Our laboratory customers amplify DNA in thermal cyclers and discard the plate after one run. We want our own clear 96-well semi-skirted PCR plate with 0.2 mL wells.

1. Volume is 2,000,000 a year. The price aim is €0.30 each, before packing.
2. The footprint is the ANSI/SLAS one, 127.76 × 85.48 mm, ±0.25 mm. Wells stand in 8 rows of 12 at 9 mm pitch, with A1 14.38 mm from the left edge and 11.24 mm from the back.
3. It must seat by its wells alone in cycler blocks and support bases for 0.2 mL tubes. These have 17° (included) sockets, 5.6 to 6.4 mm across at a flat top face wider than the plate. The tubes are 6.0 mm across at 11 mm above the tip and 21 mm long, and lids are set for that length.
4. The lid, at up to 110 °C, presses with up to 300 N.
5. Each closed well holds 0.2 mL. A 50 µL sample follows the block with a time constant of 5 s or less.
6. It takes adhesive film, and cap strips with plugs 5.6 mm across and 3 mm long. The well rims lie in one plane within 0.3 mm.
7. Hands and robots hold it by the long sides. Grippers squeeze with up to 26 N through pads 30 mm wide.
8. Our holders have a 45° key in the corner by well A12, reaching 7 mm along each side.
9. It needs a place for a 25 × 3 mm code.
10. It sees −20 to 110 °C, one autoclaving at 121 °C while empty, water, ethanol and dilute bleach. It must be free of nucleases.
11. Mass is at most 25 g.
12. The maker is a clean-room plastics moulder. His tools open in one straight line, without slides, and his gates can end only at the outermost plane of a moulding.

# The design

**What the cycler fixes, and what it leaves me**

The block and lid settle the outside of each well: a 17° cone reaching 6.0 mm across at 11 mm above the tip, and 21 mm from tip to rim. The standard settles the grid and the footprint. I am left with the walls, the deck that joins the wells, the skirt, the rims, and how plastic reaches 96 thin tips.

Three loads matter. The lid's 300 N is 3.1 N a well. A gripper gives up to 26 N on the long sides. The third is heat, which has to cross the cone wall quickly.

**One piece or two**

A stiff polycarbonate frame with polypropylene wells moulded into it would stay flatter after cycling. It also needs a second material, a second set of cavities and a sound joint round every well. At €0.30 a plate I can't defend that, so the plate is one moulding.

Polystyrene softens below the lid's temperature. Polycarbonate stands the heat, but its stiff melt is a poor choice for very thin cones. Cyclic olefin is clear and stable but costs far more. High-flow medical polypropylene survives the autoclave, water, ethanol and bleach, fills thin walls and is cheap. It is milky by nature, so a clear plate needs a clarified grade. Its price is shrinkage of about 1.6%, and warp.

**The cone wall**

For 50 µL the heat capacity is 0.21 J/K, and the liquid wets about 64 mm² of wall. At 0.25 mm and 0.2 W/m·K the wall passes 0.2 × 64 × 10⁻⁶ / 0.00025 = 0.051 W/K, so the time constant is 4.1 s. If the round tip touches nothing, the cone's 54 mm² still gives 4.8 s. A 0.4 mm wall would be easier to mould but gives over 6 s. I take 0.25 mm, with the inside of the tip concentric with the outside so that the wall stays even.

The inner cone holds only about 117 µL, so the tube above it is needed for the rated volume. The bore is 5.5 mm below a short lead-in that opens to 6.0 mm. Brim-full, a well holds 0.36 mL; under a 3 mm plug about 0.29 mL remains. A 5.6 mm plug has 0.1 mm of interference at the top of the bore and 0.15 mm at its end, since the bore narrows by 0.6° a side. That draft also frees the core pin.

Outside, the tube has 2° of draft. The wall therefore grows from about 0.33 mm at the shoulder to 0.53 mm near the deck, where a flare 0.3 mm wide and 0.9 mm high brings it to 0.82 mm. On its way down each well, the melt runs from thick to thin.

The lid load is worst in a 5.6 mm socket, where the cone stands free just above the block. The wall there has 2π × 2.68 × 0.25 = 4.2 mm² of section, so the stress is about 0.75 MPa. Hot polypropylene bears several times that.

**How deep the half skirt may go**

In a 6.4 mm socket the cone sinks until the block's face is 12.3 mm above the tips. A skirt 10 mm deep would end at 10.5 mm and strike the block before the wells seat. A 4 mm skirt clears easily, but each wall has under a fifth of the bending stiffness of a 7 mm one and gives fingers little to hold. I choose 7 mm, measured from the deck's top. The foot is then 13.5 mm above the tips and 1.16 mm clear of the block in the worst socket.

Deck and skirt are both 1.2 mm thick. A heavier deck would take melt that the wells need. The skirt leans in by 2° toward the deck, so it leaves the tool in a straight pull. A bead at its foot, 0.5 mm out and 1 mm high, carries the footprint and thickens the free edge to 1.7 mm.

A flat gripper pad touches that bead first, 5.8 mm below the deck's underside. Over 30 mm of wall, 26 N gives 26 × 5.8 / (30 × 1.2² / 6) = 21 MPa, below polypropylene's yield of 25 to 30 MPa at room temperature.

The corner by A12 is cut by 8.5 mm a side. This clears the 7 mm key by about 1 mm, and the plate can't go in turned round.

**Rims that stand above a warped deck**

Film laid on a plain deck would bridge from well to well wherever the deck bows. Each mouth therefore gets a ring 7 mm across and 0.5 mm high, twice the 0.25 mm of warp that I will allow. Between neighbouring rings there is a 2 mm gap, which keeps the seals apart. The flat face is 0.5 mm wide, about 10 mm² a ring, so the full lid load presses at 0.3 MPa.

A closed well at 95 °C reaches roughly 0.11 MPa above the room. On a 6 mm mouth that lifts with about 3.1 N, as much as the lid gives each well. The film's own bond has to hold as well, so I don't count on the lid alone.

**Feeding 96 tips alike**

Gates along the deck's margins would leave the middle rows over 30 mm away. Twelve gates, each amid eight wells, put some wells 6.4 mm from the melt and others 14.2 mm. With 24 gates, each in the middle of four wells, every well axis is 6.4 mm from its gate. A hot runner with valve gates costs more to build, but 2,000,000 plates a year carry it, and there is no runner to trim or waste.

The shot is 24 cm³. Filled in 0.08 s, that is 12.5 cm³/s through each 1.1 mm gate, a shear rate of about 95,000 /s, which is near the most I would ask of polypropylene. The cones hold about 3.1 cm³ in all and fill last, in 0.01 s. A 0.25 mm wall takes roughly 0.07 s to freeze, so a machine of half that speed still has room.

The gates can end only at the outermost plane, here the rings' tops. Each therefore leaves a pip standing in a 2 mm dimple. Its top is level with the rings, since even 0.1 mm lower would be out of the gates' reach, and it stands 2.3 mm from the nearest ring, outside every seal. There are 44 dimples, 0.3 mm deep, and every other one in a row holds a gate. A recess of the same depth, 32 × 4 mm, takes the code beside column 12.

Row letters stand beside column 1 and column numbers behind row A. Without them the cut corner and the code's recess would be the only guides to A1. They rise 0.2 mm from the deck, so they stay 0.3 mm below the rings. Their strokes are all straight, so B and D are small letters, which can't be taken for 8 and 0.

**Tool and sequence**

The tool parts flat at the skirt's foot, so no parting line crosses a seal. The fixed half has the core pins, the rings, the deck's top and the gates. The moving half has the well sockets, with a vent under each tip, and the inside of the skirt. The pins are under four diameters long, which keeps them stiff enough to hold an even wall. The plastic shrinks onto them, and a stripper plate pushes it off by the deck, without release agent.

Nothing is bought in and nothing is assembled. The plate is moulded, stripped, cooled on a flat support, checked for short tips, pinholes, high pips and warp, and bagged.

**Check against the brief**

1. Price: not costed. One piece, a common resin, no runner and no assembly serve it, but resin, machine time and the tool's share have to be priced before release.
2. Footprint and grid: met as drawn, at 127.76 × 85.48 mm and 9 mm pitch. The ±0.25 mm depends on shrinkage and is to be tested.
3. Seating: met, with 1.16 mm under the skirt in the widest socket, or 0.9 mm after 0.25 mm of warp.
4. Lid: met for stress, at about 0.75 MPa. Creep at 110 °C is to be tested.
5. Volume: met, 0.29 mL under a plug. Time constant: not shown. The wall alone takes 4.1 to 4.8 s of the 5 s; the air film in the socket and the liquid itself add to it, so their share has to be worked out before release and the whole is to be tested. If it passes 5 s, the cone wall must be thinner.
6. Caps: met for size. Film seal and rim flatness are to be tested.
7. Grip: met for stress in the skirt, at room temperature. The deck between the wells is not shown to hold: the bores leave 3.5 mm of each 9 mm, and a flat strip only as long as the pads would see over 50 MPa there, beyond yield. How far the tubes and the deck beside the pads relieve it must be calculated before the tool is ordered, and the deck made thicker if that is too little; gripping a hot plate and how far the thin deck bows are to be tested. I expect the hot grip to fail, since polypropylene near 95 °C yields at about 10 MPa and the skirt sees 21 MPa. The plate's instructions therefore have the block cool the wells to room temperature before the lid opens, since hot ones could burst their seals; a robot then waits until the deck and skirt are as cool, which lengthens each run a little. The buyer hasn't yet agreed to that wait, so this stays open; without it the skirt and deck must be thicker.
8. Key: met, about 1 mm clear.
9. Code: met, 25 × 3 mm in a recess of 32 × 4 mm.
10. Heat and liquids: the resin suits them. Polypropylene is brittle at −20 °C, so cold handling is to be tested, as are flatness after the autoclave and freedom from nucleases.
11. Mass: met, 22 g.
12. Tool limits: met. Every wall has draft along the pull, but for the sides of the letters and numbers, which are only 0.2 mm high. The gates end at the rings' plane. Film touches the pips there, so its seal has to be tested with them.

Weak spots remain. A gate that shuts at the outermost plane leaves its pip level with the rings, and one that stood any higher would lift the film, so the check after moulding has to catch it. The half skirt doesn't fit a standard plate nest or lid; there the plate needs a support base.

design.py (build123d, millimetres) builds the pieces and their assembly, and ends with product, the parts list, where each made piece names the folder of its shop programs. Its other words: order: each copy with the way it comes from, and how far; carries: the load of its use; yearly: how many are made in a year; spec: the ratings, loads, sizes and flows of such a product.

FILE: design.py
"""96-well semi-skirted PCR plate, 0.2 mL: one moulding in clear polypropylene."""
from math import cos, radians, sin, tan

from build123d import *


# Grid to ANSI/SLAS 4, centred on the footprint; A1 lies at the back left
COLUMNS, ROWS, PITCH = 12, 8, 9
HEIGHT = 21  # well tips to ring tops: the length of a 0.2 mL PCR tube, for which a cycler's lid is set

# Frame
FOOT_L, FOOT_W, FOOT_R = 127.76, 85.48, 1.6  # outside of the foot bead: the ANSI/SLAS 1 footprint
CORNER_CUT = 8.5  # key at A12
BEAD_W, BEAD_H = 0.5, 1
SKIRT_H, SKIRT_R = 7, FOOT_R - BEAD_W  # ends above the cycler block, so that the cones seat first
DECK_T, EDGE_R = 1.2, 0.5  # a heavier deck would starve the wells of melt
SKIRT_T, INNER_R = DECK_T, 0.5  # the wall that is gripped, and its inside corners
DRAFT = 2  # skirt, bead, rings and pockets
LABEL_L, LABEL_W, LABEL_X = 32, 4, 57  # sunk field beside column 12
DIMPLE_D = 2  # between the two rows of each pair
POCKET_DEPTH = 0.3  # label field and dimples
GATE_D, GATE_PITCH = 1.1, 2 * PITCH  # a gate in every other dimple, amid the four wells that it feeds
GATE_Z = HEIGHT  # each gate leaves a flat pip, level with the rings: a gate can end only at the outermost plane
MARK_X, MARK_Y = -58, 38.3  # row letters beside column 1, column numbers behind row A
MARK_W, MARK_H, MARK_STEP = 1.4, 2.8, 2.4  # between the strokes' centre lines, and from digit to digit
MARK_T, MARK_RISE = 0.4, 0.2  # stroke, and its height above the deck, well under the rings
# Seven strokes, placed in half widths and quarter heights from a mark's centre, and the strokes of each mark
BARS = {"a": (0, 2), "b": (1, 1), "c": (1, -1), "d": (0, -2), "e": (-1, -1), "f": (-1, 1), "g": (0, 0)}
STROKES = {
    "0": "abcdef", "1": "bc", "2": "abdeg", "3": "abcdg", "4": "bcfg", "5": "acdfg", "6": "acdefg", "7": "abc", "8": "abcdefg", "9": "abcdfg",
    "A": "abcefg", "b": "cdefg", "C": "adef", "d": "bcdeg", "E": "adefg", "F": "aefg", "G": "acdef", "H": "bcefg",
}

# Well
SHOULDER_D, CONE_H, CONE_ANGLE = 6, 11, 17  # outside of a 0.2 mL PCR tube, for the cycler's socket
TUBE_DRAFT, BLEND_R = 2, 10  # the wall thickens steadily from the cone toward the deck
CONE_WALL = 0.25
ROOT_W, ROOT_H = 0.3, 0.9  # flare that leads the melt from the deck into a tube
RING_D, RING_H = 7, 0.5  # sealing face for film, twice as high as the moulding may warp
MOUTH_D, LEAD_IN = 6, 0.5
BORE_D, BORE_DRAFT = 5.5, 0.6  # for 0.2 mL cap strips, without a neck that would lock the core pin

DECK_TOP = HEIGHT - RING_H
DECK_UNDER = DECK_TOP - DECK_T
FOOT_Z = DECK_TOP - SKIRT_H


def slope(degrees):
    return tan(radians(degrees))


def outline(inset, radius=0):
    """The footprint with its cut corner, drawn in by inset."""
    with BuildSketch() as plan:
        Rectangle(FOOT_L, FOOT_W)
        chamfer(plan.vertices().group_by(Axis.X)[-1].sort_by(Axis.Y)[-1], CORNER_CUT)
        offset(amount=-inset, kind=Kind.INTERSECTION)
        if radius:
            fillet(plan.vertices(), radius)
    return plan.sketch


def well_shape(wall, draft, top):
    """Round tip, cone and drafted tube, lying wall inside the socket's shape and ending through the (r, z) points of top."""
    half = radians(CONE_ANGLE / 2)
    tip_r = (SHOULDER_D / 2 * cos(half) - CONE_H * sin(half)) / (1 - sin(half))
    flank = Vector(0, tip_r) + Vector(cos(half), -sin(half)) * (tip_r - wall)
    r, z = top[0]
    rise = (r - flank.X - (z - flank.Y) * slope(draft)) / (tan(half) - slope(draft))
    shoulder = flank + Vector(tan(half), 1) * rise
    with BuildPart() as shape:
        with BuildSketch(Plane.XZ) as section:
            with BuildLine():
                RadiusArc((0, wall), flank, wall - tip_r)
                Polyline(flank, shoulder, *top, (0, HEIGHT), (0, wall))
            make_face()
            fillet(section.vertices().sort_by_distance(shoulder)[0], BLEND_R - wall)
        revolve(axis=Axis.Z)
    return shape.part


def marks():
    """Row letters and column numbers, drawn in straight strokes."""
    texts = [(letter, MARK_X, ((ROWS - 1) / 2 - row) * PITCH) for row, letter in enumerate("AbCdEFGH")]
    texts += [(str(column + 1), (column - (COLUMNS - 1) / 2) * PITCH, MARK_Y) for column in range(COLUMNS)]
    level, upright = [], []
    for text, x, y in texts:
        for place, character in enumerate(text):
            middle = x + (place - (len(text) - 1) / 2) * MARK_STEP
            for stroke in STROKES[character]:
                across, up = BARS[stroke]
                (upright if across else level).append((middle + across * MARK_W / 2, y + up * MARK_H / 4))
    with BuildSketch() as plan:
        with Locations(*level):
            Rectangle(MARK_W + MARK_T, MARK_T)
        with Locations(*upright):
            Rectangle(MARK_T, MARK_H / 2 + MARK_T)
    return plan.sketch


def make_plate():
    tube_r = SHOULDER_D / 2 + (DECK_UNDER - ROOT_H - CONE_H) * slope(TUBE_DRAFT)
    ring_r = RING_D / 2 + (HEIGHT - DECK_UNDER) * slope(DRAFT)
    tube = well_shape(0, TUBE_DRAFT, [(tube_r, DECK_UNDER - ROOT_H), (tube_r + ROOT_W, DECK_UNDER), (ring_r, DECK_UNDER), (RING_D / 2, HEIGHT)])
    bore = well_shape(CONE_WALL, BORE_DRAFT, [(BORE_D / 2, HEIGHT - LEAD_IN), (MOUTH_D / 2, HEIGHT)])
    with BuildPart() as plate:
        # Deck and half skirt
        with BuildSketch(Plane.XY.offset(FOOT_Z)):
            add(outline(BEAD_W, SKIRT_R))
        extrude(amount=SKIRT_H, taper=DRAFT)
        fillet(plate.edges().group_by(Axis.Z)[-1], EDGE_R)
        # Foot bead
        with BuildSketch(Plane.XY.offset(FOOT_Z)):
            add(outline(0, FOOT_R))
        extrude(amount=BEAD_H, taper=DRAFT)
        # Room under the deck
        with BuildPart(mode=Mode.SUBTRACT) as room:
            with BuildSketch(Plane.XY.offset(FOOT_Z)):
                add(outline(BEAD_W + SKIRT_T))
            extrude(amount=DECK_UNDER - FOOT_Z, taper=DRAFT)
            fillet(room.edges() - room.edges().group_by(Axis.Z)[0], INNER_R)
        # Label field and dimples
        with BuildSketch(Plane.XY.offset(DECK_TOP)):
            with Locations((LABEL_X, 0)):
                SlotOverall(LABEL_L, LABEL_W, rotation=90)
            with GridLocations(PITCH, 2 * PITCH, COLUMNS - 1, ROWS // 2):
                Circle(DIMPLE_D / 2)
        extrude(amount=-POCKET_DEPTH, taper=DRAFT, mode=Mode.SUBTRACT)
        # Row letters and column numbers
        with BuildSketch(Plane.XY.offset(DECK_TOP)):
            add(marks())
        extrude(amount=MARK_RISE)
        # Gate pips
        with BuildSketch(Plane.XY.offset(GATE_Z)):
            with GridLocations(GATE_PITCH, GATE_PITCH, COLUMNS // 2, ROWS // 2):
                Circle(GATE_D / 2)
        extrude(amount=DECK_TOP - POCKET_DEPTH - GATE_Z, taper=-DRAFT)
        # Wells with their rings, all 96 alike
        with GridLocations(PITCH, PITCH, COLUMNS, ROWS):
            add(tube)
            add(bore, mode=Mode.SUBTRACT)
    return plate.part


if __name__ == "__main__":
    assembly = Compound(children=[
        Location((0, 0, 0)) * make_plate(),  # Plate-1
    ])

SKIRT_GRIP = [0, BEAD_W + SKIRT_H / 2 * slope(DRAFT) - FOOT_W / 2, FOOT_Z + SKIRT_H / 2]
A1_X, A1_Y = -PITCH * (COLUMNS - 1) / 2, PITCH * (ROWS - 1) / 2
MOUTH_A1, RING_A1, RINGS_MIDDLE = [A1_X, A1_Y, HEIGHT], [A1_X - RING_D / 2, A1_Y, HEIGHT], [0, 0, HEIGHT]
LID_LOAD, GRIP_LOAD = 300, 26

product = {
    "name": "96-well semi-skirted PCR plate, 0.2 mL",
    "yearly": 2000000,
    "pieces": {"Plate": {"folder": "plate", "material": "PP medical", "finish": "clear"}},
    "order": [{"put": ["Plate-1"]}],
    "carries": [{"on": ["Plate-1"], "newtons": LID_LOAD}],
    "spec": {
        "size": [FOOT_L, FOOT_W, HEIGHT],
        "grams": 22,
        "loads": [{"on": "Plate-1", "newtons": GRIP_LOAD, "way": [0, 1, 0], "at": SKIRT_GRIP}],
        # The plate is located by its cones, in a block or support base; a half skirt has no flange for an SBS nest or lid
        "mates": [["Plate-1", "wells 96"], ["Plate-1", "pitch 9"], ["Plate-1", "tube 0.2"]],
        "wetted": ["Plate-1"],
        "meets": ["water", "ethanol", "bleach", "autoclave"],
        "range_c": [-20, 110],
        "acts": [
            {"act": "lift", "mate": "bench", "from": 0, "to": 30, "grip": "Plate-1", "at": SKIRT_GRIP,
             "by": ["weight"], "curve": [[0, 0], [1, 0.2], [30, 0.2]], "source": "worked"},
            {"act": "plate in nest", "mate": "tube 0.2 hole", "from": 0, "to": 10, "grip": "Plate-1", "at": SKIRT_GRIP,
             "by": ["cones seat in the sockets of the support base or cycler block"],
             "curve": [[0, -0.2], [9.8, -0.2], [10, 3]], "source": "usual practice"},
            {"act": "pipette into a well", "mate": "tip 200", "from": 0, "to": 18, "hold": "Plate-1", "at": MOUTH_A1,
             "by": ["nothing: the tip clears bore and floor"], "curve": [[0, 0], [18, 0]], "source": "worked"},
            {"act": "press film on", "mate": "sealing film", "from": 0, "to": 0.2, "hold": "Plate-1", "at": RINGS_MIDDLE,
             "by": ["adhesive"], "curve": [[0, 0], [0.1, 5], [0.2, 20]], "source": "usual practice"},
            {"act": "strip cap", "mate": "0.2 mL cap strip", "from": 0, "to": 3, "hold": "Plate-1", "at": MOUTH_A1,
             "by": ["each plug, 0.1 over the bore, until its flange lands on the ring"],
             "curve": [[0, 0], [0.5, 8], [1.5, 30], [2.8, 25], [3, 40]], "source": "usual practice"},
            {"act": "plate grip", "mate": "robot gripper", "from": 0, "to": 0.3, "grip": "Plate-1", "at": SKIRT_GRIP,
             "by": ["padded jaws on opposite skirt walls"], "curve": [[0, 0], [0.3, 8]], "source": "usual practice"},
            {"act": "heated lid clamp", "mate": "cycler lid", "from": 0, "to": 1, "hold": "Plate-1", "at": RINGS_MIDDLE,
             "by": ["sprung platen on all 96 rings, cones in the block"], "curve": [[0, 0], [0.2, 100], [1, LID_LOAD]], "source": "usual practice"},
            {"act": "tube from hole", "mate": "tube 0.2 hole", "from": 0, "to": 15, "grip": "Plate-1", "at": SKIRT_GRIP,
             "by": ["cones cling to the block after heating"], "curve": [[0, 0], [0.2, 4], [0.5, 0.2], [15, 0.2]], "source": "usual practice"},
            {"act": "seal peel", "mate": "sealing film", "from": 0, "to": 110, "hold": "Plate-1", "at": RING_A1,
             "by": ["adhesive"], "curve": [[0, 0], [5, 12], [15, 8], [105, 8], [110, 0]], "source": "usual practice"},
        ],
    },
}
